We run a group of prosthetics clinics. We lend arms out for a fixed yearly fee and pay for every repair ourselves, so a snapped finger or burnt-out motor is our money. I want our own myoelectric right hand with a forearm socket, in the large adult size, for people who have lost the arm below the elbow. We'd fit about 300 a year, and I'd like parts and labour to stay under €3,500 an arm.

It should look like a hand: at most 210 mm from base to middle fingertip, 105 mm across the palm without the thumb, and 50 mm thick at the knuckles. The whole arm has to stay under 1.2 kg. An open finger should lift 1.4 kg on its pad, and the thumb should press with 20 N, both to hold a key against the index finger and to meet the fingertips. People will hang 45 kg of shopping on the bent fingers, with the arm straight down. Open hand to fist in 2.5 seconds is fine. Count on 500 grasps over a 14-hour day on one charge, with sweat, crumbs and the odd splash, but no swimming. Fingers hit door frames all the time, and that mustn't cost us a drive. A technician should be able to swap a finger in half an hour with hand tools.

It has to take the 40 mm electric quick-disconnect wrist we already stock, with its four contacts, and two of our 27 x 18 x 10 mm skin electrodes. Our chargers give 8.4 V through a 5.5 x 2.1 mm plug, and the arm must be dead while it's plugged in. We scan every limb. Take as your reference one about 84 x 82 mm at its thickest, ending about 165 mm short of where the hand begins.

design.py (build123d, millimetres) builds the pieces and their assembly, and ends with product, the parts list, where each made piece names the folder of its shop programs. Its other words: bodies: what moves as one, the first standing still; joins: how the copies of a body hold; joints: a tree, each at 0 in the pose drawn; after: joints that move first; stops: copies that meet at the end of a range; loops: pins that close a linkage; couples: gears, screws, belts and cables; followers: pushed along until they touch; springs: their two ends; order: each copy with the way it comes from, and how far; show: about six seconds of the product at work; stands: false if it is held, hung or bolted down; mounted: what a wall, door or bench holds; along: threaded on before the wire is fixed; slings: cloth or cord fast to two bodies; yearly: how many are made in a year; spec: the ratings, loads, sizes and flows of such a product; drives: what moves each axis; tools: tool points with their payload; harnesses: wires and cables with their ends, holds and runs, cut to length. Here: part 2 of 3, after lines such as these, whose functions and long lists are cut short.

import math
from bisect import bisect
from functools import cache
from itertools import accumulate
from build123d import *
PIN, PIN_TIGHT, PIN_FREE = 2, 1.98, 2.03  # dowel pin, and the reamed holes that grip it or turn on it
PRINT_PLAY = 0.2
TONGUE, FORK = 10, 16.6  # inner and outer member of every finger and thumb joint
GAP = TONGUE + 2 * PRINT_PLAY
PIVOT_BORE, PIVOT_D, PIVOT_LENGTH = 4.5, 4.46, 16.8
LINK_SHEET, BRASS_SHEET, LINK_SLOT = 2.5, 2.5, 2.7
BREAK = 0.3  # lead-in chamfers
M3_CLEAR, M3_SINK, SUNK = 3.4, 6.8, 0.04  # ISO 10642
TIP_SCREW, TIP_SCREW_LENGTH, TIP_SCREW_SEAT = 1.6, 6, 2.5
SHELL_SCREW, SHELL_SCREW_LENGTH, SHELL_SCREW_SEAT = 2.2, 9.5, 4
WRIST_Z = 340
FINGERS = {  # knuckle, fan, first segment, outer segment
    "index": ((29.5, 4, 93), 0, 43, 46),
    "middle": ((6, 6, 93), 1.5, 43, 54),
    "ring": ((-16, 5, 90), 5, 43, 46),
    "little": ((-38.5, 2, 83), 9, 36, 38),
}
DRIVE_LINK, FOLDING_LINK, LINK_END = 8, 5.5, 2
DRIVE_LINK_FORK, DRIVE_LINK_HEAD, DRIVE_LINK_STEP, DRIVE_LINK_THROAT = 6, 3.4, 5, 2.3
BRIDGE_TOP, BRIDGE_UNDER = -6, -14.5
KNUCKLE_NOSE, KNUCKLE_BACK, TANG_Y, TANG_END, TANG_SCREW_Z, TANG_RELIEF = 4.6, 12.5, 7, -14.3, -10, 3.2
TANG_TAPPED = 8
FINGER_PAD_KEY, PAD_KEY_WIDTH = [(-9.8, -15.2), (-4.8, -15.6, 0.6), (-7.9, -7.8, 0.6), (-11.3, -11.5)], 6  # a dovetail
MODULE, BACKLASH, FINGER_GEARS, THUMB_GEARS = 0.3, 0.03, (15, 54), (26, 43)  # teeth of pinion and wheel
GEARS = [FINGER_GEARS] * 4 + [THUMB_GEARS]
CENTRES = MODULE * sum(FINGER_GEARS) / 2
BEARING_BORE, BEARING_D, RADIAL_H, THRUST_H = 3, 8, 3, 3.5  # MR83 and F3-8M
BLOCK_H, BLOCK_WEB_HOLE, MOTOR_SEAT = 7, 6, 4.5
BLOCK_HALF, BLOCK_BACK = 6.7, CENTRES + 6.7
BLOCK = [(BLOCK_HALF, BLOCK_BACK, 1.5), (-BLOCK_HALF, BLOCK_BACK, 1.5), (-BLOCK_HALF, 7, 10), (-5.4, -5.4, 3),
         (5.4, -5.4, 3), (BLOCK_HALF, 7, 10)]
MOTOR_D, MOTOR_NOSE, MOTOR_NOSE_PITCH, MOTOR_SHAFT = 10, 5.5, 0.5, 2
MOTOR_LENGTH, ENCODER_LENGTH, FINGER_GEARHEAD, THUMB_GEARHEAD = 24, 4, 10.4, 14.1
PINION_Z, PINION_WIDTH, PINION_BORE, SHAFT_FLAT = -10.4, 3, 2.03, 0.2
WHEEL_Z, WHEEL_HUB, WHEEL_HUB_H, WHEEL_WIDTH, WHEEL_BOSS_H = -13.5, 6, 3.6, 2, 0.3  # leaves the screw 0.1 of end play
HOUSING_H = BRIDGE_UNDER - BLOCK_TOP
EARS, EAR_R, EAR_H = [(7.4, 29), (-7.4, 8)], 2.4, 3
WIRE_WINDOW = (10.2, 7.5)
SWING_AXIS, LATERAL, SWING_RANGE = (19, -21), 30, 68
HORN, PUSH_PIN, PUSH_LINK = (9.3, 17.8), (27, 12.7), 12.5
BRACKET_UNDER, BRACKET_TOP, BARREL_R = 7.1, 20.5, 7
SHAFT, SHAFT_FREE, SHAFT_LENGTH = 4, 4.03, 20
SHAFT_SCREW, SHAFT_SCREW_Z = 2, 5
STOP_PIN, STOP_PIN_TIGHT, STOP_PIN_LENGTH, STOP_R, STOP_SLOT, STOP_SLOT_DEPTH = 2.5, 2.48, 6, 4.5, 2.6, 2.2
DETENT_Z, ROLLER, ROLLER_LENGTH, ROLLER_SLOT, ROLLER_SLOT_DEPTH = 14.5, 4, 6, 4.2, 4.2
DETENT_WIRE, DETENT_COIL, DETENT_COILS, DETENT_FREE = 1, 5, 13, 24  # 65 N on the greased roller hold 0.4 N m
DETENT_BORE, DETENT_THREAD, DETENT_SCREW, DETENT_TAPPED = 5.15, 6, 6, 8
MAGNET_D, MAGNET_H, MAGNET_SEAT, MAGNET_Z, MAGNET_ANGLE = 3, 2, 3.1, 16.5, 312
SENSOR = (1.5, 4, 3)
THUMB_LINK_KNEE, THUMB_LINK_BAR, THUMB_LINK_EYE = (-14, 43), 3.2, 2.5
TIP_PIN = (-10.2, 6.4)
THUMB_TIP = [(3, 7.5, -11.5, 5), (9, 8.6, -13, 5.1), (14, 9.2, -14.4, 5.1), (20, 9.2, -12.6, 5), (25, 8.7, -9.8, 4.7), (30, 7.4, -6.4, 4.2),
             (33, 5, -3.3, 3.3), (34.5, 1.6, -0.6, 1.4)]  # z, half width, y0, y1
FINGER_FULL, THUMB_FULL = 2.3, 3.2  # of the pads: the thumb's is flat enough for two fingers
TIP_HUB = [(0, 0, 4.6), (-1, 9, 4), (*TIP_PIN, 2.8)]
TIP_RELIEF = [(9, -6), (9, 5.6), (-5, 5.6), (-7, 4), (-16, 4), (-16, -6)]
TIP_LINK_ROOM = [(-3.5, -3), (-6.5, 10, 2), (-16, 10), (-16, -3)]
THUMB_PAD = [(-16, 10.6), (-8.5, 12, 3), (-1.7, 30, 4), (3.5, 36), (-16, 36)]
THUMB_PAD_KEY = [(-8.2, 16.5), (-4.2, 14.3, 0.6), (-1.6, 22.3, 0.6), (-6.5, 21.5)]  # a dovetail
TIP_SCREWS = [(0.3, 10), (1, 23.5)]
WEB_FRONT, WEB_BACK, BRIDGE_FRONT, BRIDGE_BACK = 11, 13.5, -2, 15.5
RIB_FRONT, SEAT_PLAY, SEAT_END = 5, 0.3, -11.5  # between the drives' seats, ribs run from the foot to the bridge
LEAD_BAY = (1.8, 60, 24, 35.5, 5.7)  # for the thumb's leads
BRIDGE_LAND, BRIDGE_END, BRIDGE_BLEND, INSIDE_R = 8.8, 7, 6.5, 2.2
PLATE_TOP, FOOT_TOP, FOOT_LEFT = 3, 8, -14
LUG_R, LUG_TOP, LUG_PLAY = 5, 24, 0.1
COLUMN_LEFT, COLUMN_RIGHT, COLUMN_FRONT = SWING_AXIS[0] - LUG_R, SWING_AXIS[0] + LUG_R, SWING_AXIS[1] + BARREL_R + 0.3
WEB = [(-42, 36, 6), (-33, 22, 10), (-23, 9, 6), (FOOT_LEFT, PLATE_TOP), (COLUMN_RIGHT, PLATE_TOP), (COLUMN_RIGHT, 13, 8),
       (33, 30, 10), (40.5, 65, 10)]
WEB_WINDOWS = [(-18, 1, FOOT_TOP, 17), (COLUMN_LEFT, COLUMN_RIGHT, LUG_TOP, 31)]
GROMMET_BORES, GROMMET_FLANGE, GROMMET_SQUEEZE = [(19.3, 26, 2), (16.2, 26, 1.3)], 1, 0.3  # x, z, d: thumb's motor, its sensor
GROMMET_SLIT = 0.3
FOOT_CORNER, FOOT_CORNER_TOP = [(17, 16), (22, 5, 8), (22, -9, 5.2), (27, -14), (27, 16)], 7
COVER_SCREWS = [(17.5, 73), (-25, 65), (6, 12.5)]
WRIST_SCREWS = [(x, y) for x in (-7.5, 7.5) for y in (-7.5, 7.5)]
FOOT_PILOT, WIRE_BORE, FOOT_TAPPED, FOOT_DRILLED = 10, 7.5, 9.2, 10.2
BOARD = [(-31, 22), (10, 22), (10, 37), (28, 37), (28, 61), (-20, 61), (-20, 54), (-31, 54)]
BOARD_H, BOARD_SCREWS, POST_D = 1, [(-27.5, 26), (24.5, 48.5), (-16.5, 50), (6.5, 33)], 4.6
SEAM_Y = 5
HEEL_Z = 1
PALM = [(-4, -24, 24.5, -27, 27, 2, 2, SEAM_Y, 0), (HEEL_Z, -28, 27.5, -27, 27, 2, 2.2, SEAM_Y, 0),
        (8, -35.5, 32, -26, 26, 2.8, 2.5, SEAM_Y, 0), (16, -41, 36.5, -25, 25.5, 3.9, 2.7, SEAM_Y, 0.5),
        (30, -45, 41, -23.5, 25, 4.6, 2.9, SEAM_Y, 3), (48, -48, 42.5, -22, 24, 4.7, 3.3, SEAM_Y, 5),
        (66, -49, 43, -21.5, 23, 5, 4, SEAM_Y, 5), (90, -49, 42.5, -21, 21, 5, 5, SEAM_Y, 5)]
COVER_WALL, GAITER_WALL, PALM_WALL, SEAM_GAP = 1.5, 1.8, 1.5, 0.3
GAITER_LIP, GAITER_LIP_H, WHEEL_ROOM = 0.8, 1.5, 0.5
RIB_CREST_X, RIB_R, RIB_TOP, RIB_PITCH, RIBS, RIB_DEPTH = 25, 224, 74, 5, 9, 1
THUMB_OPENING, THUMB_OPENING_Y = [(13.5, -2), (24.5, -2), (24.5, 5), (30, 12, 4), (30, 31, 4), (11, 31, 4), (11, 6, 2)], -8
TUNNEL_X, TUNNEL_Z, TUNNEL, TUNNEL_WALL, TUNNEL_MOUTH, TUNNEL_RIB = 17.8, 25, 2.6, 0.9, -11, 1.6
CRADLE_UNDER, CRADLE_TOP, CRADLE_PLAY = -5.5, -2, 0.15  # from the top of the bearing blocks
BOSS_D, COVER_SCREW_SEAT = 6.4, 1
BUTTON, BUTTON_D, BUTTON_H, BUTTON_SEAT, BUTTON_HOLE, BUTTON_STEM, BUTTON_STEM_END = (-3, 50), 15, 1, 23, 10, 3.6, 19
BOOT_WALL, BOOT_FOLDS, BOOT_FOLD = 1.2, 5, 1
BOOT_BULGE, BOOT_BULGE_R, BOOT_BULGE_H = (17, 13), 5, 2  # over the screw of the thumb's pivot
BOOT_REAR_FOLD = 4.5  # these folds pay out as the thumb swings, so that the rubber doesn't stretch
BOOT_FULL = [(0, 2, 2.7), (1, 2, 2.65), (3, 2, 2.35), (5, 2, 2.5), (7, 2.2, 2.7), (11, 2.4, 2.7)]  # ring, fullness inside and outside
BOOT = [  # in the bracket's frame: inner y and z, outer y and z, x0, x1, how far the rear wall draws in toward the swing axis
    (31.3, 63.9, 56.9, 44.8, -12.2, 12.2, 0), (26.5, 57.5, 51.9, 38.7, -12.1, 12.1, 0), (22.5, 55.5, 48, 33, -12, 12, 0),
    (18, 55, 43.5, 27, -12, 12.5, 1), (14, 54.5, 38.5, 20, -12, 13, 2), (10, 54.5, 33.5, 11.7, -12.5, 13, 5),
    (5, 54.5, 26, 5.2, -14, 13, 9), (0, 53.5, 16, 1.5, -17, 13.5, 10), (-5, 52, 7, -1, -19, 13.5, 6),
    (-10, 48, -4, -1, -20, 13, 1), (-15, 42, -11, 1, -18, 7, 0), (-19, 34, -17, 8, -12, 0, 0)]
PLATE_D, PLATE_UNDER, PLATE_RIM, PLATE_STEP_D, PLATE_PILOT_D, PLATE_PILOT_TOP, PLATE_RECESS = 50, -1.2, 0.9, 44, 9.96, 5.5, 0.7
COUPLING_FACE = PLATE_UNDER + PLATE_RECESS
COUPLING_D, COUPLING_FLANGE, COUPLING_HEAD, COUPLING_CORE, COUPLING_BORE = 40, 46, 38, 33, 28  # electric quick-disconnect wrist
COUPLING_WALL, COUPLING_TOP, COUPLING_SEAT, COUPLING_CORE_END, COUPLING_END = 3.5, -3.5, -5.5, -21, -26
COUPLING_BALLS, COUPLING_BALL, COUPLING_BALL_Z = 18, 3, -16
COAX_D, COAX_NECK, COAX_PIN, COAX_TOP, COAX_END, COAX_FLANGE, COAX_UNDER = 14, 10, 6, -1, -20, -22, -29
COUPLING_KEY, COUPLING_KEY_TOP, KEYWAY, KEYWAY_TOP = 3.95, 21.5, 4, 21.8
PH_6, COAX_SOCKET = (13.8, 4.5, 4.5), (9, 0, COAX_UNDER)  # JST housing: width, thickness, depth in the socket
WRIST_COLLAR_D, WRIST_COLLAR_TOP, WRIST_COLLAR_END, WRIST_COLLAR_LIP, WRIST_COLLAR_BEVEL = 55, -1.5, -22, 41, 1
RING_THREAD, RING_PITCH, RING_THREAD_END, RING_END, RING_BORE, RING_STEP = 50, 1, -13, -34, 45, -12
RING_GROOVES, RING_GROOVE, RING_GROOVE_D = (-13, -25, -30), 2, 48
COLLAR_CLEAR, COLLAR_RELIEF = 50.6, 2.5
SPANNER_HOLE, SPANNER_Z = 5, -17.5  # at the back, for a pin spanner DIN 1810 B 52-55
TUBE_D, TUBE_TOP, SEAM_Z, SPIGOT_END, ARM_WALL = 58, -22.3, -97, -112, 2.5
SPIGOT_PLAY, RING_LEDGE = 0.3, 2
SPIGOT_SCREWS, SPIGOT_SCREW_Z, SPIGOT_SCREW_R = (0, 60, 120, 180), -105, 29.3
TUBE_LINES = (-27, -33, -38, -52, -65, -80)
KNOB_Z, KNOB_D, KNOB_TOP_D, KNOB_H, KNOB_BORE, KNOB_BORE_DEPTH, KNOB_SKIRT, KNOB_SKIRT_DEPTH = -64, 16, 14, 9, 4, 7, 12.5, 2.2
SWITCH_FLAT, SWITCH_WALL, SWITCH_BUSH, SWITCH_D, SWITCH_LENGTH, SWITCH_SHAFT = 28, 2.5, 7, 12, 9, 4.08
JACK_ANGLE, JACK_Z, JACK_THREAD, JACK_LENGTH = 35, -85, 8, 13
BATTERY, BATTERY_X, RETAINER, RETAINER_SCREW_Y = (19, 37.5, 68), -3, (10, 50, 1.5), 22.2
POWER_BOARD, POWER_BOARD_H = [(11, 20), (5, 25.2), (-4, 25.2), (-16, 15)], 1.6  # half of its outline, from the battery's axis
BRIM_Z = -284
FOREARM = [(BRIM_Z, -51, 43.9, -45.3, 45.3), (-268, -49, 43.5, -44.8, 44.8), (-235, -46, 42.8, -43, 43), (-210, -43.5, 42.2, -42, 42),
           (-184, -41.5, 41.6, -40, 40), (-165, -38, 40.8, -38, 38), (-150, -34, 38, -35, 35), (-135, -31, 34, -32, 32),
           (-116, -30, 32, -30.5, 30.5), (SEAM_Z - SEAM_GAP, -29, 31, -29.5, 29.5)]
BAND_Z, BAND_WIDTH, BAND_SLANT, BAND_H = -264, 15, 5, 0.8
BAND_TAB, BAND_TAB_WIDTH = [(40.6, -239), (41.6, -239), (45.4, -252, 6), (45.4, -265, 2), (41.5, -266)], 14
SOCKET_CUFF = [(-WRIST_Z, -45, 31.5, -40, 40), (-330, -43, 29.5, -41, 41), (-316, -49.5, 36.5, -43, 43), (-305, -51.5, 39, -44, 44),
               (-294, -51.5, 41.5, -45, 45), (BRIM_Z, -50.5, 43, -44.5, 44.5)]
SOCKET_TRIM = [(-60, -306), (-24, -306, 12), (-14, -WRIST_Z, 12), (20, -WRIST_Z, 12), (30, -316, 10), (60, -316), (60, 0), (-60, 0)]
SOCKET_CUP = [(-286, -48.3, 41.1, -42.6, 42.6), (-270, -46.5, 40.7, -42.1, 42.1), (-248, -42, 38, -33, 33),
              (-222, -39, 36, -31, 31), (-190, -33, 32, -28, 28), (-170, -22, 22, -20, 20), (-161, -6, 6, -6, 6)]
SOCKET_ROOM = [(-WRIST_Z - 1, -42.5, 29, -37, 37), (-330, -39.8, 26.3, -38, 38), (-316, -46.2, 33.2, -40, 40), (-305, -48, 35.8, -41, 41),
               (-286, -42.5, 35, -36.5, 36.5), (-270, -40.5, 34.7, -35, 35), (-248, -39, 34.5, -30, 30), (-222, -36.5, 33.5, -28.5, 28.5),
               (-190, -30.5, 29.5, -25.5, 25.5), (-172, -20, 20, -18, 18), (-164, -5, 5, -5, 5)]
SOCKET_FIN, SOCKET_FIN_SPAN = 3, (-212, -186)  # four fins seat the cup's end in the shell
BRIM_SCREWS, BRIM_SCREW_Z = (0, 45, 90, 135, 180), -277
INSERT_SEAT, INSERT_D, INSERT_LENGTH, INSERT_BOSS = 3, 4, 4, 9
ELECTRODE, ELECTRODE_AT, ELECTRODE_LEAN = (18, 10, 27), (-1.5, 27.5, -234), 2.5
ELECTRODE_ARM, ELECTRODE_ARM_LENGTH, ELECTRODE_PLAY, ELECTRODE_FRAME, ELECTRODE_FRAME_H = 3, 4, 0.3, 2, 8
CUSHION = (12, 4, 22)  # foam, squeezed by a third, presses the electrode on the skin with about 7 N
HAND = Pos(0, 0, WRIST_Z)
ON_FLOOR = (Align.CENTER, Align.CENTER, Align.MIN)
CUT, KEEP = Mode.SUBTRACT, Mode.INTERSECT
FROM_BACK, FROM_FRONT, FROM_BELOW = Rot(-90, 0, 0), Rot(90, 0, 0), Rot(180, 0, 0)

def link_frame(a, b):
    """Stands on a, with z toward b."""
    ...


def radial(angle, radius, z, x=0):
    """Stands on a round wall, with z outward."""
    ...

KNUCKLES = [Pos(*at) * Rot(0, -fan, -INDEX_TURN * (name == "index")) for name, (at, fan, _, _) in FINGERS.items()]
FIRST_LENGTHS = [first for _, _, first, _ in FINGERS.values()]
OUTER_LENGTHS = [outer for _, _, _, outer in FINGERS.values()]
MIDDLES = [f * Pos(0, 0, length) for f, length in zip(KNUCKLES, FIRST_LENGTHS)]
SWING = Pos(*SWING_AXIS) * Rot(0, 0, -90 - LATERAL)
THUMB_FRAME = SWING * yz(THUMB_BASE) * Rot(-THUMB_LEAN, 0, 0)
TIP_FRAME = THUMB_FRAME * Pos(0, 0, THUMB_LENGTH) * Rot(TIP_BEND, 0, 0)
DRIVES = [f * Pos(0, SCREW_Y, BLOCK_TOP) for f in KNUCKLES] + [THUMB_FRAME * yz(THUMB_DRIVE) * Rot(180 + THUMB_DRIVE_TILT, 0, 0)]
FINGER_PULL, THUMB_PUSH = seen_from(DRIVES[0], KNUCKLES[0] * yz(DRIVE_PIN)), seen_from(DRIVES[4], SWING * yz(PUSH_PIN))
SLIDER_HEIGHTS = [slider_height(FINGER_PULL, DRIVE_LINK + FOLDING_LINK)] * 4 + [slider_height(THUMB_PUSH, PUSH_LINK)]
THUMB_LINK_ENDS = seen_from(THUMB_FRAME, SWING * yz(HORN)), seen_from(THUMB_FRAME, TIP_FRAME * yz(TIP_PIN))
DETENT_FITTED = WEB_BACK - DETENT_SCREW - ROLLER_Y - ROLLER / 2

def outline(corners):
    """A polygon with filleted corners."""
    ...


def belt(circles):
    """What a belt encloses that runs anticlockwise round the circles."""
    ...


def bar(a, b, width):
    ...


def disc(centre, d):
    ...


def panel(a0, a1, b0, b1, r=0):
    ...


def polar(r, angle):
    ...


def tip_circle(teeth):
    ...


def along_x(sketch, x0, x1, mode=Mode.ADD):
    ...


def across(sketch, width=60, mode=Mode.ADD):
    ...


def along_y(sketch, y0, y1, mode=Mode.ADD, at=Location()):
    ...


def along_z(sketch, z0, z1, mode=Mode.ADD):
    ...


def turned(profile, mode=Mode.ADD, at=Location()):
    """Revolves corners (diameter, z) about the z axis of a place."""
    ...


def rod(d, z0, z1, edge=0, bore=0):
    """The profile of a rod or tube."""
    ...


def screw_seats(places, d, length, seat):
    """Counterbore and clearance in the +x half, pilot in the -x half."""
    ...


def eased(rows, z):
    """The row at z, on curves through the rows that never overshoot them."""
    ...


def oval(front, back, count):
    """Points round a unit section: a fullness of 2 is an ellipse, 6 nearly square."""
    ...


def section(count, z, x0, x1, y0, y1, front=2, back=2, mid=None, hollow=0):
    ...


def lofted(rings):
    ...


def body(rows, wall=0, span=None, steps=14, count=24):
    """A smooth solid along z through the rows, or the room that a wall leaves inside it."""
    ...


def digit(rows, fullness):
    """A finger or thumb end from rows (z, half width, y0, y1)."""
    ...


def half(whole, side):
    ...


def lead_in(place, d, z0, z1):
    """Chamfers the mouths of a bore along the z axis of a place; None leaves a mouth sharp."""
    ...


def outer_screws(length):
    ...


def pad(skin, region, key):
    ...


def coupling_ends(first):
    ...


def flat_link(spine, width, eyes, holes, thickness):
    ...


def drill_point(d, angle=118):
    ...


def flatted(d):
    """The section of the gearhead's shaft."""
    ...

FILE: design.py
@cache
def thumb_tip():
    with BuildPart() as part:
        add(digit(THUMB_TIP, THUMB_FULL))
        for hand in (-1, 1):
            along_x(outline(TIP_RELIEF), hand * TONGUE / 2, hand * FORK, CUT)
        across(belt(TIP_HUB), TONGUE)
        across(outline(TIP_LINK_ROOM), LINK_SLOT + PRINT_PLAY, CUT)
        across(outline(THUMB_PAD), mode=CUT)
        across(outline(THUMB_PAD_KEY), PAD_KEY_WIDTH, CUT)
        across(disc((0, 0), PIVOT_D + PRINT_PLAY), mode=CUT)
        across(disc(TIP_PIN, PIN + PRINT_PLAY), mode=CUT)
        screw_seats(TIP_SCREWS, TIP_SCREW, TIP_SCREW_LENGTH, TIP_SCREW_SEAT)
    return part.part


def make_thumb_tip_half():
    return half(thumb_tip(), -1)


def make_thumb_tip_cap():
    return half(thumb_tip(), 1)


def make_thumb_pad():
    return pad(digit(THUMB_TIP, THUMB_FULL), THUMB_PAD, THUMB_PAD_KEY)


def make_thumb_link():
    spine = [THUMB_LINK_ENDS[0], THUMB_LINK_KNEE, THUMB_LINK_ENDS[1]]
    return flat_link(spine, THUMB_LINK_BAR, (THUMB_LINK_EYE, THUMB_LINK_EYE), (PIN_FREE, PIN_TIGHT), LINK_SHEET)


def make_push_link():
    return flat_link([(0, 0), (0, PUSH_LINK)], 2 * LINK_END, (LINK_END, LINK_END), (PIN_FREE, PIN_FREE), BRASS_SHEET)


# ---- Palm

def xz(frame, x, z):
    at = (frame * Pos(x, 0, z)).position
    return at.X, at.Z


def knuckle_line(z, end=BRIDGE_END):
    """From the index side to the little finger's: a land square to each finger, at z from its pivot."""
    corners = [(*xz(f, x, z), BRIDGE_BLEND) for f in KNUCKLES for x in (BRIDGE_LAND, -BRIDGE_LAND)]
    return [xz(KNUCKLES[0], end, z), *corners[1:-1], xz(KNUCKLES[-1], -end, z)]


def below_knuckles(z):
    line = knuckle_line(z, 25)
    return outline([*line, (line[-1][0], -5), (line[0][0], -5)])


def housing_screws():
    return [f * Pos(x, BLOCK_BACK, z) for f in DRIVES[:4] for x, z in EARS]


def knuckle_seat():
    """From a knuckle's pivot: the notch for its tang, and the window for the motor's leads."""
    wide, high = WIRE_WINDOW
    return (panel(-wide / 2, wide / 2, BRIDGE_UNDER - high + 1, 0, INSIDE_R),
            panel(-wide / 2, wide / 2, BRIDGE_UNDER - high, BRIDGE_UNDER, INSIDE_R))


def between_ribs(k, reach, z0, z1):
    """A pocket behind drive k; the outer two run out at the web's edge."""
    return panel(-20 if k == 3 else -reach, 20 if k == 0 else reach, z0, z1, INSIDE_R)


def drive_seat(k):
    ears = [bar((0, z), (x, z), 2 * (EAR_R + SEAT_PLAY)) for x, z in EARS]
    return (between_ribs(k, BLOCK_HALF + SEAT_PLAY, SEAT_END, HOUSING_H) + ears).face()


def web_pockets(k):
    """They leave a cross rib under each of the housing's ears."""
    edges = [SEAT_END + 0.5, *(z + side * (EAR_R + 0.8) for _, z in EARS[::-1] for side in (-1, 1)), HOUSING_H]
    at, fan = (DRIVES[k] * Pos(0, BLOCK_BACK, 0)).position, list(FINGERS.values())[k][1]
    return [Pos(at.X, at.Z) * Rot(0, 0, fan) * between_ribs(k, BLOCK_HALF - 0.2, *span) for span in zip(edges[::2], edges[1::2])]


def roller_slot():
    return bar(*((SWING_AXIS[0], DETENT_Z + side * (ROLLER_LENGTH - 1) / 2) for side in (-1, 1)), ROLLER_SLOT)


def make_chassis():
    top, under = knuckle_line(BRIDGE_TOP), knuckle_line(BRIDGE_UNDER)
    lug = belt([(*SWING_AXIS, LUG_R), (COLUMN_RIGHT, WEB_FRONT, 0), (COLUMN_LEFT, WEB_FRONT, 0)])
    foot = [(FOOT_LEFT, PLATE_TOP), (COLUMN_RIGHT, PLATE_TOP), (COLUMN_RIGHT, LUG_TOP), (COLUMN_LEFT, LUG_TOP),
            (COLUMN_LEFT, FOOT_TOP, 5.3), (FOOT_LEFT, FOOT_TOP)]
    notch, lead_window = knuckle_seat()
    with BuildPart() as part:
        along_y(outline([*top, under[-1], *WEB, (*under[0], 0)]), RIB_FRONT, WEB_BACK)
        along_y(panel(*LEAD_BAY), 0, WEB_FRONT, CUT)
        for k, drive in enumerate(DRIVES[:4]):
            along_y(drive_seat(k), 0, BLOCK_BACK, CUT, drive)
            for pocket in web_pockets(k):
                along_y(pocket, 0, WEB_FRONT, CUT)
        along_y(outline(top + under[::-1]), BRIDGE_FRONT, BRIDGE_BACK)
        along_y(outline(foot), COLUMN_FRONT, WEB_FRONT)
        along_z(lug, PLATE_TOP, BRACKET_UNDER - LUG_PLAY)
        along_z(lug, BRACKET_TOP + LUG_PLAY, LUG_TOP)
        along_z(outline(FOOT_CORNER), PLATE_TOP, FOOT_CORNER_TOP, CUT)
        for place in BOARD_SCREWS:
            along_y(disc(place, POST_D), WEB_BACK, BRIDGE_BACK)
        for knuckle, drive in zip(KNUCKLES, DRIVES):
            along_y(lead_window, 0, 20, CUT, knuckle)
            along_y(notch, TANG_Y, 20, CUT, knuckle)
            along_y(disc((0, TANG_SCREW_Z), 2.5), -20, TANG_Y, CUT, knuckle)
            along_y(disc((0, TANG_SCREW_Z), 3), TANG_Y - TANG_TAPPED, TANG_Y, CUT, knuckle)
            for ear in EARS:
                along_y(disc(ear, 2), BLOCK_BACK, 30, CUT, drive)
        for window in WEB_WINDOWS:
            along_y(panel(*window, INSIDE_R), RIB_FRONT, WEB_BACK, CUT)
        for place in BOARD_SCREWS:
            along_y(disc(place, 2), 0, BRIDGE_BACK, CUT)
        for place in COVER_SCREWS:
            along_y(disc(place, 2.5), RIB_FRONT, WEB_BACK, CUT)
        along_y(roller_slot(), COLUMN_FRONT, COLUMN_FRONT + ROLLER_SLOT_DEPTH, CUT)
        along_y(disc((SWING_AXIS[0], DETENT_Z), DETENT_BORE), COLUMN_FRONT, WEB_BACK, CUT)
        along_y(disc((SWING_AXIS[0], DETENT_Z), DETENT_THREAD), WEB_BACK - DETENT_TAPPED, WEB_BACK, CUT)
        along_z(disc(SWING_AXIS, SHAFT_FREE), PLATE_TOP, LUG_TOP, CUT)
        along_y(disc((SWING_AXIS[0], SHAFT_SCREW_Z), SHAFT_SCREW), SWING_AXIS[1] - LUG_R, SWING_AXIS[1], CUT)
        along_z(disc((SWING_AXIS[0], SWING_AXIS[1] + STOP_R), STOP_PIN_TIGHT), PLATE_TOP, BRACKET_UNDER, CUT)
        along_z(disc((0, 0), FOOT_PILOT), PLATE_TOP, FOOT_TOP, CUT)
        for place in WRIST_SCREWS:
            along_z(disc(place, 3), PLATE_TOP, FOOT_TAPPED, CUT)
            along_z(disc(place, 2.5), PLATE_TOP, FOOT_DRILLED, CUT)
        lead_in(Pos(*SWING_AXIS), SHAFT_FREE, PLATE_TOP, None)
        lead_in(Location(), FOOT_PILOT, PLATE_TOP, None)
    return part.part


@cache
def palm_skin(wall=0):
    return body(PALM, wall, steps=14, count=32)


def palm_body(wall, top, y0, y1):
    """The palm inside a wall, between two planes in y and up to a height from the knuckle pivots."""
    with BuildPart(mode=Mode.PRIVATE) as part:
        add(palm_skin(wall))
        along_y(below_knuckles(top), y0, y1, KEEP)
    return part.part


def trim_at_wrist():
    along_z(disc((0, 0), 120), -10, HEEL_Z, CUT)


def thumb_opening(deeper=0):
    along_y(outline(THUMB_OPENING), -40, THUMB_OPENING_Y + deeper, CUT)


def make_back_cover():
    """It wraps the ends of the knuckle bridge."""
    bridge = knuckle_line(BRIDGE_TOP + 3, BRIDGE_END + PRINT_PLAY) + knuckle_line(BRIDGE_UNDER - 0.5, BRIDGE_END + PRINT_PLAY)[::-1]
    with BuildPart() as room:
        add(palm_body(COVER_WALL, BRIDGE_TOP - COVER_WALL, -10, 40))
        along_y(outline(knuckle_line(BRIDGE_TOP, 25) + knuckle_line(BRIDGE_UNDER + SEAM_GAP, 25)[::-1]), -10, BRIDGE_BACK, CUT)
        for place in COVER_SCREWS:
            along_y(disc(place, BOSS_D), WEB_BACK, 40, CUT)
        along_y(disc(BUTTON, BUTTON_D + 3), BUTTON_SEAT - 1.2, 40, CUT)
    with BuildPart() as part:
        add(palm_body(0, BRIDGE_TOP, BRIDGE_FRONT, 40))
        add(room.part, mode=CUT)
        trim_at_wrist()
        along_y(below_knuckles(BRIDGE_UNDER + SEAM_GAP), -10, SEAM_Y + SEAM_GAP, CUT)
        along_y(outline(bridge), -10, BRIDGE_BACK + PRINT_PLAY, CUT)
        for knuckle in KNUCKLES:
            with Locations(knuckle * Pos(0, 0, TANG_END - 0.5)):
                Box(GAP, 2 * (KNUCKLE_BACK + PRINT_PLAY), 15, align=ON_FLOOR, mode=CUT)
        for place in COVER_SCREWS:
            along_y(disc(place, 3), WEB_BACK, WEB_BACK + 4.5, CUT)
        along_y(disc(BUTTON, BUTTON_D + 0.4), BUTTON_SEAT, 40, CUT)
        along_y(disc(BUTTON, BUTTON_HOLE), WEB_BACK, 40, CUT)
    return part.part


def block_line(z):
    """From wall to wall through the fingers' bearing blocks, at z from their tops."""
    corners = [xz(f, x, z) for f in DRIVES[:4] for x in (BLOCK_HALF, -BLOCK_HALF)]
    return [xz(DRIVES[0], 25, z), *corners[1:-1], xz(DRIVES[3], -25, z)]


def drive_notch(drive, z0, z1, play):
    """It widens toward the back, so that the shell slides on from the front."""
    with BuildSketch(Plane(drive).offset(z0), mode=Mode.PRIVATE) as notch:
        add(outline([(1.5 * a, b + 12, r) if b == BLOCK_BACK else (a, b, r) for a, b, r in BLOCK]))
        offset(amount=play)
    extrude(notch.sketch, amount=z1 - z0, dir=Plane(drive).z_dir, mode=CUT)


def make_palm_shell():
    """The stiff shell under the gaiter. A cross rib cradles the bearing blocks, and keeps a pressed wall off the wheels"""
    edge, roof = SEAM_Y - GAITER_LIP_H, TUNNEL_Z + (TUNNEL + TUNNEL_WALL) / 2
    with BuildPart() as part:
        add(palm_body(GAITER_WALL, BRIDGE_UNDER - PRINT_PLAY, -40, edge))
        with BuildPart(mode=CUT):
            add(palm_body(GAITER_WALL + PALM_WALL, BRIDGE_UNDER - PRINT_PLAY - PALM_WALL, -40, SEAM_Y + 1))
            for place in COVER_SCREWS:
                along_y(disc(place, BOSS_D), -40, RIB_FRONT, CUT)
            along_y(outline(block_line(CRADLE_TOP) + block_line(CRADLE_UNDER)[::-1]), -40, edge, CUT)
        trim_at_wrist()
        for place in COVER_SCREWS:
            along_y(disc(place, BOSS_D), edge, RIB_FRONT)
            along_y(disc(place, 4.2), -40, COVER_SCREW_SEAT, CUT)
            along_y(disc(place, 2.3), COVER_SCREW_SEAT, RIB_FRONT, CUT)
        for drive in DRIVES[:4]:
            drive_notch(drive, HOUSING_H - 3, HOUSING_H + 2, PRINT_PLAY)
            drive_notch(drive, -BLOCK_H, 0, CRADLE_PLAY)
        rim = WHEEL_Z + WHEEL_HUB_H
        for drive in (DRIVES[0], DRIVES[3]):
            turned(rod(tip_circle(FINGER_GEARS[1]) + 2 * WHEEL_ROOM, rim - WHEEL_ROOM, rim + WHEEL_WIDTH + WHEEL_ROOM, BREAK), CUT, drive)
        thumb_opening(deeper=4)
        along_y(panel(COLUMN_LEFT, COLUMN_RIGHT + 0.5, 0, FOOT_TOP), -40, SEAM_Y, CUT)  # lets the lower lug pass
        with BuildPart():  # a tunnel, open below, slides over the thumb's lead and keeps it out of the gears
            for width, floor, mode in ((TUNNEL + 2 * TUNNEL_WALL, LUG_TOP + PRINT_PLAY, Mode.ADD), (TUNNEL, LUG_TOP, CUT)):
                along_y(bar((TUNNEL_X, 0), (TUNNEL_X, TUNNEL_Z), width) & panel(0, 40, floor, 40), TUNNEL_MOUTH, SEAM_Y, mode)
            along_y(panel(TUNNEL_X - TUNNEL_RIB / 2, TUNNEL_X + TUNNEL_RIB / 2, roof, DRIVES[0].position.Z - BLOCK_H / 2), TUNNEL_MOUTH, edge)
            add(palm_skin(GAITER_WALL + PALM_WALL / 2), mode=KEEP)
    return part.part


def boot_ring(k, wall):
    """Three rings go to a row of the boot, and four to a fold."""
    y0, z0, y1, z1, x0, x1, shift = eased([(n, *row) for n, row in enumerate(BOOT)], k / 3)
    centre, out = Vector(x0 + x1, y0 + y1, z0 + z1) / 2, Vector(0, y1 - y0, z1 - z0) / 2
    crest, ring = math.sin(math.pi * (k - 1) / 4) ** 2 * (1 < k < 1 + 4 * BOOT_FOLDS), []
    for u, v in oval(*eased(BOOT_FULL, k / 3), 20):
        behind, fold = max(-u, 0), BOOT_FOLD * crest - wall
        deeper = (BOOT_REAR_FOLD - BOOT_FOLD) * crest + 2 * (BOOT_WALL - wall) * crest * (1 - crest)  # the steep flanks keep their wall
        aside = ((x1 - x0) / 2 + fold) * u - deeper * behind ** 2 + shift * behind * (1 - v) / 2
        point = centre + (out + out.normalized() * fold) * v
        bulge = BOOT_BULGE_H * math.exp(-(math.dist((point.Y, point.Z), BOOT_BULGE) / BOOT_BULGE_R) ** 2) * (u > 0)
        ring.append((SWING * Pos(point + Vector(aside + bulge, 0, 0))).position)
    return ring


@cache
def boot_skin(wall=0):
    """A bellows that turns from the thumb into the palm, in the hand's frame."""
    rings = [boot_ring(k, wall) for k in range(3 * len(BOOT) - 2)]
    if wall:
        rings[0] = [p + Plane(THUMB_FRAME).z_dir * 0.5 for p in rings[0]]
    creases = [0, *range(1, 2 + 4 * BOOT_FOLDS, 4), len(rings)]
    with BuildPart(mode=Mode.PRIVATE) as skin:
        for first, last in zip(creases, creases[1:]):
            add(lofted(rings[first:last + 1]))
    return skin.part


def ribbed_skin():
    """The palm's skin with round ribs that follow the line of the knuckles and run out toward the seam."""
    rings, lowest = [], RIB_TOP - (RIBS - 1) * RIB_PITCH
    for step in range(-60, 25):
        level, ring = RIB_TOP + step * RIB_PITCH / 4, []
        groove = RIB_DEPTH * math.cos(math.pi * step / 4) ** 4 * (lowest - 2 < level < RIB_TOP + 2)
        bow = min((step + 60) / 28, 1, (24 - step) / 18)
        for k, p in enumerate(section(32, level, *eased(PALM, level))):
            z = level - bow * (p.X - RIB_CREST_X) ** 2 / (2 * RIB_R)
            points = section(32, z, *eased(PALM, z))
            outward = (points[(k + 1) % 32] - points[k - 1]).cross(Vector(0, 0, 1)).normalized()
            ring.append(points[k] - outward * groove * (p.Y < BRIDGE_FRONT))
        rings.append(ring)
    return lofted(rings)


def make_gaiter():
    """A lip along each edge hooks behind the palm shell."""
    with BuildPart() as room:
        add(palm_skin(GAITER_WALL))
        split(bisect_by=Plane.XZ.offset(GAITER_LIP_H - SEAM_Y))
    with BuildPart() as part:
        add(ribbed_skin())
        along_y(below_knuckles(BRIDGE_UNDER), -40, SEAM_Y, KEEP)
        add(room.part, mode=CUT)
        add(palm_skin(GAITER_WALL + GAITER_LIP), mode=CUT)
        trim_at_wrist()
        thumb_opening()
    return part.part


def make_thumb_boot():
    with BuildPart() as part:
        add(boot_skin())
        add(boot_skin(BOOT_WALL), mode=CUT)
        add(palm_skin(), mode=CUT)
    return part.part


def make_button():
    with BuildPart() as part:
        turned([(0, BUTTON_STEM_END - BUTTON_SEAT), (BUTTON_STEM - 0.6, BUTTON_STEM_END - BUTTON_SEAT), (BUTTON_STEM, 0, 0.5),
                (BUTTON_D, 0), (BUTTON_D - 0.2, BUTTON_H), (BUTTON_HOLE, BUTTON_H), (BUTTON_HOLE - 2, BUTTON_H + 0.4), (0, BUTTON_H + 0.4)])
    return part.part


def make_grommet():
    """Slit, it goes round the thumb's two leads once their plugs have passed the web"""
    x0, x1, z0, z1 = WEB_WINDOWS[1]
    with BuildPart() as part:
        for more, y0, y1 in ((GROMMET_SQUEEZE, WEB_FRONT, WEB_BACK), (GROMMET_FLANGE, WEB_BACK, WEB_BACK + GROMMET_FLANGE)):
            along_y(panel(x0 - more, x1 + more, z0 - more, z1 + more, INSIDE_R + more), y0, y1)
        chamfer(part.faces().sort_by(Axis.Y)[0].edges(), 2 * GROMMET_SQUEEZE)
        for x, z, d in GROMMET_BORES:
            for opening in (disc((x, z), d), bar((x, 0), (x, z), GROMMET_SLIT)):
                along_y(opening, WEB_FRONT, WEB_BACK + GROMMET_FLANGE, CUT)
    return part.part


def on_board(place):
    """The board is seen from the back of the hand."""
    return -place[0], place[1]


def make_main_board():
    with BuildPart() as part:
        along_z(outline([(*on_board(corner), 1) for corner in BOARD]), 0, BOARD_H)
        for place in BOARD_SCREWS:
            along_z(disc(on_board(place), 2.2), 0, BOARD_H, CUT)
    return part.part


# ---- Wrist

def make_wrist_plate():
    with BuildPart() as part:
        turned([(WIRE_BORE, COUPLING_FACE), (COUPLING_HEAD + 0.1, COUPLING_FACE), (COUPLING_HEAD + 0.1, PLATE_UNDER),
                (PLATE_D, PLATE_UNDER), (PLATE_D, PLATE_RIM), (PLATE_STEP_D, PLATE_RIM), (PLATE_STEP_D, PLATE_TOP),
                (PLATE_PILOT_D, PLATE_TOP), (PLATE_PILOT_D, PLATE_PILOT_TOP - BREAK), (PLATE_PILOT_D - 2 * BREAK, PLATE_PILOT_TOP),
                (WIRE_BORE, PLATE_PILOT_TOP)])
        for place in WRIST_SCREWS:
            along_z(disc(place, 3.4), PLATE_UNDER, PLATE_TOP, CUT)
    return part.part

def make_wrist_collar():
    """The lock ring: its lip clamps the coupling's flange on the lamination ring."""
    bevel, thread_top = WRIST_COLLAR_BEVEL, COUPLING_TOP - COLLAR_RELIEF
    with BuildPart() as part:
        turned([(WRIST_COLLAR_LIP, WRIST_COLLAR_TOP), (WRIST_COLLAR_D - 2 * bevel, WRIST_COLLAR_TOP),
                (WRIST_COLLAR_D, WRIST_COLLAR_TOP - bevel), (WRIST_COLLAR_D, WRIST_COLLAR_END + BREAK),
                (WRIST_COLLAR_D - 2 * BREAK, WRIST_COLLAR_END), (COLLAR_CLEAR, WRIST_COLLAR_END), (COLLAR_CLEAR, RING_THREAD_END),
                (RING_THREAD, RING_THREAD_END), (RING_THREAD, thread_top), (COLLAR_CLEAR, thread_top), (COLLAR_CLEAR, COUPLING_TOP),
                (WRIST_COLLAR_LIP, COUPLING_TOP)])
        along_y(disc((0, SPANNER_Z), SPANNER_HOLE), 0, WRIST_COLLAR_D, CUT)
    return part.part


def make_lamination_ring():
    seat = COUPLING_D + 0.1
    with BuildPart() as part:
        turned([(seat + 1, COUPLING_SEAT), (RING_THREAD - 1.4, COUPLING_SEAT), (RING_THREAD, COUPLING_SEAT - 0.7),
                (RING_THREAD, RING_END + 0.5), (RING_THREAD - 1, RING_END), (RING_BORE, RING_END), (RING_BORE, RING_STEP),
                (seat, RING_STEP), (seat, COUPLING_SEAT - 0.5)])
        for z in RING_GROOVES:  # a thread relief, and two keys for the resin
            turned(rod(RING_THREAD + 1, z - RING_GROOVE, z, bore=RING_GROOVE_D), CUT)
        along_z(panel(0, KEYWAY_TOP, -KEYWAY / 2, KEYWAY / 2), RING_STEP, COUPLING_SEAT, CUT)
    return part.part


# ---- Forearm

def spigot_screws():
    return [radial(angle, SPIGOT_SCREW_R, SPIGOT_SCREW_Z) for angle in SPIGOT_SCREWS]


def brim_screws():
    """Their heads lie flush with the shell."""
    x0, x1, _, y1 = eased(FOREARM, BRIM_SCREW_Z)
    reach = lambda c, s: 1 / math.hypot(2 * c / (x1 - x0), s / y1)
    return [radial(angle, reach(*polar(1, angle)), BRIM_SCREW_Z, (x0 + x1) / 2) for angle in BRIM_SCREWS]


def insert_hole(place):
    turned(rod(INSERT_D, -INSERT_SEAT - INSERT_LENGTH - 0.5, 0), CUT, place)


def make_wrist_tube():
    inside, seat = TUBE_D - 2 * ARM_WALL, RING_THREAD + PRINT_PLAY
    ledge = [(inside, RING_END - 2 * RING_LEDGE), (seat - 2 * RING_LEDGE, RING_END - RING_LEDGE), (seat - 2 * RING_LEDGE, RING_END)]
    high = BATTERY[2]
    with BuildPart() as part:
        turned([(seat + 1, TUBE_TOP), (TUBE_D - 2, TUBE_TOP), (TUBE_D, TUBE_TOP - 2), (TUBE_D, SEAM_Z), (inside, SEAM_Z),
                (inside, SPIGOT_END + 0.6), (inside - 1.2, SPIGOT_END), (inside - 4, SPIGOT_END), (inside - 4, SEAM_Z + 2),
                (inside, SEAM_Z + 5), *ledge, (seat, RING_END), (seat, TUBE_TOP - 0.5)])
        for z in TUBE_LINES:
            turned([(TUBE_D - 0.8, z), (TUBE_D + 0.4, z + 0.7), (TUBE_D + 0.4, z - 0.7)], CUT)
        with BuildPart():  # two rails hold the battery
            along_z(disc((0, 0), inside - 2), SPIGOT_END, SEAM_Z)
            along_z(disc((0, 0), inside + 1), SEAM_Z, SPIGOT_END + high + 2)
            along_z(panel(BATTERY_X - 6, BATTERY_X + 6, -30, 30), SPIGOT_END, 0, KEEP)
            along_z(panel(-30, 30, -14, 14), SPIGOT_END, 0, CUT)
            along_z(Pos(BATTERY_X, 0) * battery_plan(0.5), SPIGOT_END, SPIGOT_END + high, CUT)
            for hand in (-1, 1):
                across(panel(hand * 21, hand * 25, SEAM_Z + 8, SPIGOT_END + high - 4, 1.5), mode=CUT)
        for hand in (-1, 1):
            along_z(disc((BATTERY_X, hand * RETAINER_SCREW_Y), 0.78 * SHELL_SCREW), SPIGOT_END, SPIGOT_END + 9, CUT)
        for place in spigot_screws():
            turned(rod(INSERT_BOSS, -INSERT_SEAT - INSERT_LENGTH - 1.5, -INSERT_SEAT - 1), at=place)
            insert_hole(place)
        for place, hole, flat in ((radial(0, SWITCH_FLAT, KNOB_Z), SWITCH_BUSH, KNOB_D + 1),
                                  (radial(JACK_ANGLE, SWITCH_FLAT, JACK_Z), JACK_THREAD, 11)):
            turned(rod(14, -SWITCH_WALL, -0.5), at=place)
            turned(rod(flat, 0, 3), CUT, place)
            turned(rod(hole + PRINT_PLAY, -4, 1), CUT, place)
    return part.part


def battery_plan(play=0):
    thick, wide, _ = BATTERY
    return bar((0, (thick - wide) / 2), (0, (wide - thick) / 2), thick + play)


def make_battery_strap():
    wide, long, thick = RETAINER
    with BuildPart() as part:
        along_z(panel(-wide / 2, wide / 2, -long / 2, long / 2, 3), 0, thick)
        for hand in (-1, 1):
            along_z(disc((0, hand * RETAINER_SCREW_Y), 2.5), 0, thick, CUT)
    return part.part


def make_power_board():
    with BuildPart() as part:
        along_z(outline([(x, hand * y, 2) for hand in (1, -1) for x, y in POWER_BOARD[::hand]]), 0, POWER_BOARD_H)
        for hand in (-1, 1):
            along_z(disc((0, hand * RETAINER_SCREW_Y), 2.5), 0, POWER_BOARD_H, CUT)
    return part.part


def make_forearm_shell():
    bore = TUBE_D - 2 * ARM_WALL + SPIGOT_PLAY
    with BuildPart() as part:
        add(body(FOREARM, steps=18, count=16))
        with BuildPart():
            add(body(FOREARM, -BAND_H, span=(BRIM_Z + 2, BAND_Z + 18), steps=4, count=16))
            with Locations(Pos(0, 0, BAND_Z) * Rot(0, -BAND_SLANT, 0)):
                Box(130, 130, BAND_WIDTH, mode=KEEP)
        along_y(outline(BAND_TAB), -BAND_TAB_WIDTH / 2, BAND_TAB_WIDTH / 2)
        add(body(FOREARM, ARM_WALL, span=(BRIM_Z - 1, SPIGOT_END - 1), steps=18, count=16), mode=CUT)
        turned(rod(bore, SPIGOT_END - 2, SEAM_Z), CUT)
        for place in brim_screws() + spigot_screws():
            turned([(0, -6), (M3_CLEAR, -6), (M3_CLEAR, (M3_CLEAR - M3_SINK) / 2), (M3_SINK + 1, 0.5), (M3_SINK + 1, 4), (0, 4)],
                   CUT, place * Rot(0, 0, 45))
    return part.part


def electrode_places():
    x, y, z = ELECTRODE_AT
    return [Pos(x, 0, z) * Rot(0, 0, angle) * Pos(0, y, 0) * Rot(ELECTRODE_LEAN, 0, 0) for angle in (0, 180)]


def make_inner_socket():
    """Each electrode floats in a framed window, and its arms stop it toward the limb"""
    wide, high = (size / 2 + ELECTRODE_PLAY for size in ELECTRODE[::2])
    deep, arm, reach = ELECTRODE[1], ELECTRODE_ARM / 2 + ELECTRODE_PLAY, high + ELECTRODE_ARM_LENGTH
    frame = panel(-wide - ELECTRODE_FRAME, wide + ELECTRODE_FRAME, -reach, reach, 2)
    with BuildPart() as part:
        add(body(SOCKET_CUFF, span=(-WRIST_Z - 0.5, BRIM_Z), steps=10, count=16))
        across(outline(SOCKET_TRIM), 130, KEEP)
        add(body(SOCKET_CUP, steps=20, count=16))
        with BuildPart():
            for angle in (45, 135):
                along_z(bar(polar(-60, angle), polar(60, angle), SOCKET_FIN), *SOCKET_FIN_SPAN)
            add(body(FOREARM, ARM_WALL + PRINT_PLAY, span=(SOCKET_FIN_SPAN[0] - 1, SOCKET_FIN_SPAN[1] + 1), steps=4, count=16), mode=KEEP)
        for place in electrode_places():
            along_y(frame, 0, ELECTRODE_FRAME_H, at=place)
            along_y(panel(-wide, wide, -high, high, 2), -5, deep, CUT, place)
            along_y(panel(-arm, arm, -reach - 1, reach + 1), deep / 2, deep, CUT, place)
        add(body(SOCKET_ROOM, steps=30, count=16), mode=CUT)
        for place in brim_screws():
            insert_hole(place)
    return part.part


def make_electrode_cushion():
    wide, thick, high = CUSHION
    with BuildPart() as part:
        along_z(panel(-wide / 2, wide / 2, -high / 2, high / 2, 2), 0, thick)
    return part.part


def make_knob():
    with BuildPart() as part:
        turned([(KNOB_SKIRT, 0), (KNOB_D, 0), (KNOB_TOP_D, KNOB_H - 1), (KNOB_TOP_D - 3, KNOB_H), (0, KNOB_H),
                (0, KNOB_BORE_DEPTH + drill_point(KNOB_BORE, 140)), (KNOB_BORE, KNOB_BORE_DEPTH), (KNOB_BORE, KNOB_SKIRT_DEPTH),
                (KNOB_SKIRT, KNOB_SKIRT_DEPTH)])
    return part.part


# ---- Bought parts

def make_round(profile):
    with BuildPart() as part:
        turned(profile)
    return part.part


def make_pin(d, length, edge=None):
    return make_round(rod(d, 0, length, d / 10 if edge is None else edge))


def make_detent_spring():
    return make_round(rod(DETENT_COIL, 0, DETENT_FITTED, bore=DETENT_COIL - 2 * DETENT_WIRE))


def make_screw(kind, d, length):
    head, top = {"cap": ([(d, 0), (1.7 * d + 0.4, 0), (1.7 * d + 0.4, d)], d),
                 "button": ([(d, 0), (1.9 * d, 0), (1.9 * d, 0.1 * d), (1.5 * d, 0.35 * d), (0.8 * d, 0.55 * d)], 0.55 * d),
                 "pan": ([(d, 0), (1.9 * d, 0), (1.9 * d, 0.45 * d), (1.3 * d, 0.8 * d)], 0.8 * d),
                 "sunk": ([(d, -0.62 * d), (2.24 * d, 0)], 0),
                 "set": ([(d, 0)], 0)}[kind]
    with BuildPart() as part:
        turned([(0, -length), (0.76 * d, -length), (d, 0.12 * d - length), *head, (0, top)])
        with BuildSketch(Plane.XY.offset(top)):
            if kind == "pan":
                Rectangle(d, d / 4)
                Rectangle(d / 4, d)
            else:
                RegularPolygon(0.3 * d, 6, major_radius=False)
        extrude(amount=-0.4 * d, mode=CUT)
    return part.part


def make_knee_pin():
    """A slotted screw with a plain shank, from its slotted end."""
    with BuildPart() as part:
        turned(rod(PIN, -DRIVE_LINK_FORK, 0, 0.2))
        across(panel(-0.15, 0.15, -0.7, 0), mode=CUT)
    return part.part


def make_thin_nut(d, flats, high):
    with BuildPart() as part:
        with BuildSketch():
            RegularPolygon(flats / 2, 6, major_radius=False)
            Circle(d / 2, mode=CUT)
        extrude(amount=high)
    return part.part


def motor_length(gearhead):
    return gearhead + MOTOR_LENGTH + ENCODER_LENGTH


def make_motor(gearhead):
    """Planetary head with a threaded nose, coreless motor and encoder, from the head's face."""
    nose, bore = MOTOR_SEAT - BLOCK_H, MOTOR_SHAFT + 0.05
    with BuildPart() as part:
        turned([(bore, nose), (MOTOR_NOSE, nose), (MOTOR_NOSE, 0), (MOTOR_D, 0), (MOTOR_D, motor_length(gearhead)),
                (0, motor_length(gearhead)), (0, 6.05), (bore, 6.05)])
        for z in (gearhead, gearhead + MOTOR_LENGTH):
            turned(rod(MOTOR_D + 1, z - 0.2, z + 0.2, bore=MOTOR_D - 0.6), CUT)
    return part.part


def make_motor_shaft():
    shoulder = PINION_Z + PINION_WIDTH + MOTOR_SEAT
    with BuildPart() as part:
        turned(rod(MOTOR_SHAFT, shoulder, 6))
        along_z(flatted(MOTOR_SHAFT), shoulder - PINION_WIDTH, shoulder)
    return part.part


def make_thrust_race():
    """Housing washer, cage and balls."""
    with BuildPart() as part:
        turned(rod(BEARING_D, 0, 1, bore=BEARING_BORE + 0.2))
        turned(rod(BEARING_D - 0.4, 1.5, 2, bore=BEARING_BORE + 0.3))
        with Locations((0, 0, 1.7)), PolarLocations(2.75, 6):
            Sphere(0.79)
    return part.part


def make_coupling_core():
    """The hand's half of the wrist coupling, with its ring of locking balls."""
    with BuildPart() as part:
        turned([(COAX_NECK, COUPLING_FACE), (COUPLING_HEAD - 0.8, COUPLING_FACE), (COUPLING_HEAD, COUPLING_FACE - 0.4),
                (COUPLING_HEAD, COUPLING_TOP + 0.05), (COUPLING_CORE, COUPLING_TOP + 0.05), (COUPLING_CORE, COUPLING_CORE_END),
                (COUPLING_BORE, COUPLING_CORE_END), (COUPLING_BORE, COUPLING_FACE - COUPLING_WALL), (COAX_NECK, COUPLING_FACE - COUPLING_WALL)])
        with Locations((0, 0, COUPLING_BALL_Z)), PolarLocations(COUPLING_CORE / 2 - 0.2, COUPLING_BALLS, 10):
            Sphere(COUPLING_BALL / 2)
        for place in WRIST_SCREWS:
            along_z(disc(place, 3.4), COUPLING_FACE - COUPLING_WALL, COUPLING_FACE, CUT)
    return part.part


def make_coupling_cup():
    bore, floor = COUPLING_CORE + 0.1, COUPLING_CORE_END - 0.3
    with BuildPart() as part:
        turned([(bore, COUPLING_TOP), (COUPLING_FLANGE, COUPLING_TOP), (COUPLING_FLANGE, COUPLING_SEAT), (COUPLING_D, COUPLING_SEAT),
                (COUPLING_D, COUPLING_END + 1), (COUPLING_D - 2, COUPLING_END), (COUPLING_BORE, COUPLING_END), (COUPLING_BORE, floor),
                (bore, floor)])
        along_z(panel(COUPLING_D / 2 - 1, COUPLING_KEY_TOP, -COUPLING_KEY / 2, COUPLING_KEY / 2), RING_STEP, COUPLING_SEAT)
        with Locations((0, 0, COUPLING_BALL_Z)):
            Torus(COUPLING_CORE / 2 - 0.2, COUPLING_BALL / 2 + 0.08, mode=CUT)
    return part.part


def make_coaxial_socket():
    """Its spout lines the bore through which the leads enter the hand."""
    shoulder, spout, top = COUPLING_FACE - COUPLING_WALL, WIRE_BORE - 0.1, PLATE_PILOT_TOP + 0.5
    return make_round([(0, COAX_TOP), (spout - 1.2, COAX_TOP), (spout - 1.2, top), (spout, top), (spout, COAX_TOP),
                       (COAX_NECK, COAX_TOP), (COAX_NECK, shoulder), (COAX_D, shoulder),
                       (COAX_D, COAX_END), (COAX_PIN + 0.1, COAX_END), (COAX_PIN + 0.1, shoulder - 1), (0, shoulder - 1)])


def socket_recess(mouth, housing):
    wide, thick, deep = housing
    with Locations(mouth):
        Box(thick + PRINT_PLAY, wide + PRINT_PLAY, 2 * deep, mode=CUT)


def make_coaxial_plug():
    """Four slip rings on a pin, and the socket of the forearm's lead underneath."""
    tip = COUPLING_FACE - COUPLING_WALL - 1.5
    with BuildPart() as part:
        turned([(0, tip), (COAX_PIN, tip), (COAX_PIN, COAX_FLANGE), (COUPLING_BORE, COAX_FLANGE), (COUPLING_BORE, COUPLING_END),
                (COUPLING_BORE + 5, COUPLING_END), (COUPLING_BORE + 5, COAX_UNDER), (0, COAX_UNDER)])
        for k in range(1, 5):
            turned(rod(COAX_PIN + 1, tip - 3.4 * k, tip - 3.4 * k + 0.8, bore=COAX_PIN - 0.6), CUT)
        socket_recess(Pos(*COAX_SOCKET), PH_6)
    return part.part


def make_battery():
    with BuildPart() as part:
        along_z(battery_plan(), 0, BATTERY[2])
        socket_recess(Pos(0, 0, BATTERY[2]), PH_6)
    return part.part


def make_switch():
    back = -SWITCH_WALL - SWITCH_LENGTH
    return make_round([(0, back), (SWITCH_D, back), (SWITCH_D, -SWITCH_WALL), (SWITCH_BUSH, -SWITCH_WALL), (SWITCH_BUSH, 2.2),
                       (SWITCH_SHAFT + 0.05, 2.2), (SWITCH_SHAFT + 0.05, -6.05), (0, -6.05)])


def make_charging_socket():
    """For a barrel plug 5.5 x 2.1, which opens a third contact of 5 A."""
    return make_round([(0, -JACK_LENGTH), (6.5, -JACK_LENGTH), (6.5, -8), (JACK_THREAD, -8), (JACK_THREAD, 0), (10, 0), (10, 2), (5.6, 2),
                       (5.6, -9), (2, -9), (2, 1), (0, 1)])


def make_electrode():
    """Three contacts face the skin; two arms sit in the socket's frame."""
    wide, deep, high = ELECTRODE
    with BuildPart() as part:
        along_y(panel(-wide / 2, wide / 2, -high / 2, high / 2, 2), 0.5, deep)
        for z in (-9, 0, 9):
            along_y(panel(-6, 6, z - 2.5, z + 2.5, 1), 0, 0.5)
        along_z(disc((0, deep / 2 + ELECTRODE_ARM / 2), ELECTRODE_ARM), -high / 2 - ELECTRODE_ARM_LENGTH, high / 2 + ELECTRODE_ARM_LENGTH)
    return part.part


def make_thumb_sensor():
    with BuildPart() as part:
        Box(*SENSOR, align=(Align.MAX, Align.MIN, Align.CENTER))
    return part.part


# ---- Places of the copies, in the hand's frame

def pin_across(frame, point, length):
    return frame * Pos(-length / 2, *point) * Rot(0, 90, 0)


def screw_across(frame, point, seat):
    return frame * Pos(seat, *point) * Rot(0, 90, 0)


PIVOTS = [*KNUCKLES, THUMB_FRAME, TIP_FRAME]
PIVOT_HANDS = [Rot(0, 0, turn) for turn in (0, 0, 180, 180, 0, 0)]  # the screws face the edges of the hand
SCREWS = [f * Pos(0, 0, (THRUST_H - RADIAL_H) * (k == 4)) for k, f in enumerate(DRIVES)]
MOTORS = [f * Pos(0, CENTRES, -MOTOR_SEAT) for f in DRIVES]
SHAFTS = [f * Rot(0, 0, 270 + 90 * (large + 2) / small) for f, (small, large) in zip(MOTORS, GEARS)]  # teeth in mesh
SLIDERS = [f * Pos(0, 0, z) for f, z in zip(DRIVES, SLIDER_HEIGHTS)]
PULLS = [f * link_frame((0, SLIDER_HEIGHTS[0]), FINGER_PULL) for f in DRIVES[:4]]
COUPLINGS = [f * link_frame(*coupling_ends(first)) for f, first in zip(KNUCKLES, FIRST_LENGTHS)]
# A finger's screw is pulled and the thumb's is pushed, so their bearings change places.
RADIALS = [f * Pos(0, 0, -RADIAL_H) for f in DRIVES[:4]] + [DRIVES[4] * Pos(0, 0, -BLOCK_H)]
THRUSTS = [f * Pos(0, 0, RADIAL_H - BLOCK_H) * FROM_BELOW for f in DRIVES[:4]] + [DRIVES[4] * Pos(0, 0, -RADIAL_H)]
TIP_SCREW_PLACES = ([screw_across(f, at, TIP_SCREW_SEAT) for f, length in zip(MIDDLES, OUTER_LENGTHS) for at in outer_screws(length)]
                    + [screw_across(TIP_FRAME, at, TIP_SCREW_SEAT) for at in TIP_SCREWS])
DETENT = Pos(SWING_AXIS[0], 0, DETENT_Z) * FROM_BACK
SENSOR_PLACE = Pos(COLUMN_LEFT, COLUMN_FRONT, MAGNET_Z)
BOARD_PLACE = Plane((0, BRIDGE_BACK, 0), x_dir=(-1, 0, 0), z_dir=(0, 1, 0)).location
SWITCH_PLACE, JACK_PLACE = radial(0, SWITCH_FLAT, KNOB_Z), radial(JACK_ANGLE, SWITCH_FLAT, JACK_Z)
BATTERY_PLACE = Pos(BATTERY_X, 0, SPIGOT_END)
POWER_PLACE = BATTERY_PLACE * Pos(0, 0, -RETAINER[2]) * FROM_BELOW
SHELL_SCREWS = brim_screws() + spigot_screws()

if __name__ == "__main__":
    def copies(piece, places):
        return [HAND * place * piece for place in places]

    assembly = Compound(children=[
        HAND * make_inner_socket(),  # Inner socket-1
        HAND * make_forearm_shell(),  # Forearm shell-1
        HAND * make_wrist_tube(),  # Wrist tube-1
        *copies(make_electrode(), electrode_places()),  # Electrode
        *copies(make_electrode_cushion(), [f * Pos(0, ELECTRODE[1], 0) * FROM_BACK for f in electrode_places()]),  # Electrode cushion
        *copies(make_screw("sunk", 3, 6), [f * Pos(0, 0, -SUNK) for f in SHELL_SCREWS]),  # Shell screw
        *copies(make_round(rod(INSERT_D, -INSERT_LENGTH, 0, bore=3)), [f * Pos(0, 0, -INSERT_SEAT) for f in SHELL_SCREWS]),  # Shell insert
        HAND * BATTERY_PLACE * make_battery(),  # Battery-1
        HAND * BATTERY_PLACE * Pos(0, 0, -RETAINER[2]) * make_battery_strap(),  # Battery strap-1
        HAND * POWER_PLACE * make_power_board(),  # Power board-1
        *copies(make_screw("pan", SHELL_SCREW, SHELL_SCREW_LENGTH),
                [POWER_PLACE * Pos(0, hand * RETAINER_SCREW_Y, POWER_BOARD_H) for hand in (-1, 1)]),  # Strap screw
        HAND * SWITCH_PLACE * make_switch(),  # Power switch-1
        HAND * SWITCH_PLACE * make_round(rod(SWITCH_SHAFT, -6, KNOB_BORE_DEPTH, BREAK)),  # Switch shaft-1
        HAND * SWITCH_PLACE * make_thin_nut(SWITCH_BUSH, 10, 1.8),  # Switch nut-1
        HAND * SWITCH_PLACE * Pos(0, 0, 0.5) * make_knob(),  # Knob-1
        HAND * JACK_PLACE * make_charging_socket(),  # Charging socket-1
        HAND * JACK_PLACE * Pos(0, 0, -SWITCH_WALL) * FROM_BELOW * make_thin_nut(JACK_THREAD, 10, 2),  # Socket nut-1
        HAND * make_lamination_ring(),  # Lamination ring-1
        HAND * make_wrist_collar(),  # Wrist collar-1
        HAND * make_coupling_cup(),  # Coupling cup-1
        HAND * make_coupling_core(),  # Coupling core-1
        HAND * make_coaxial_plug(),  # Coaxial plug-1
        HAND * make_coaxial_socket(),  # Coaxial socket-1
        HAND * make_wrist_plate(),  # Wrist plate-1
        *copies(make_screw("cap", 3, 12), [Pos(x, y, COUPLING_FACE - COUPLING_WALL) * FROM_BELOW for x, y in WRIST_SCREWS]),  # Wrist screw
        HAND * make_chassis(),  # Chassis-1
        HAND * make_grommet(),  # Grommet-1
        HAND * BOARD_PLACE * make_main_board(),  # Main board-1
        *copies(make_screw("pan", 2, 5), [Pos(x, BRIDGE_BACK + BOARD_H, z) * FROM_BACK for x, z in BOARD_SCREWS]),  # Board screw
        HAND * make_back_cover(),  # Back cover-1
        HAND * Pos(BUTTON[0], BUTTON_SEAT, BUTTON[1]) * FROM_BACK * make_button(),  # Button-1
        *copies(make_round(rod(3, -3, 0, bore=2)), [Pos(x, WEB_BACK, z) * FROM_FRONT for x, z in COVER_SCREWS]),  # Cover insert
        *copies(make_screw("cap", 2, 16), [Pos(x, COVER_SCREW_SEAT, z) * FROM_FRONT for x, z in COVER_SCREWS]),  # Cover screw
        HAND * make_palm_shell(),  # Palm shell-1
        HAND * make_gaiter(),  # Gaiter-1
        HAND * make_thumb_boot(),  # Thumb boot-1
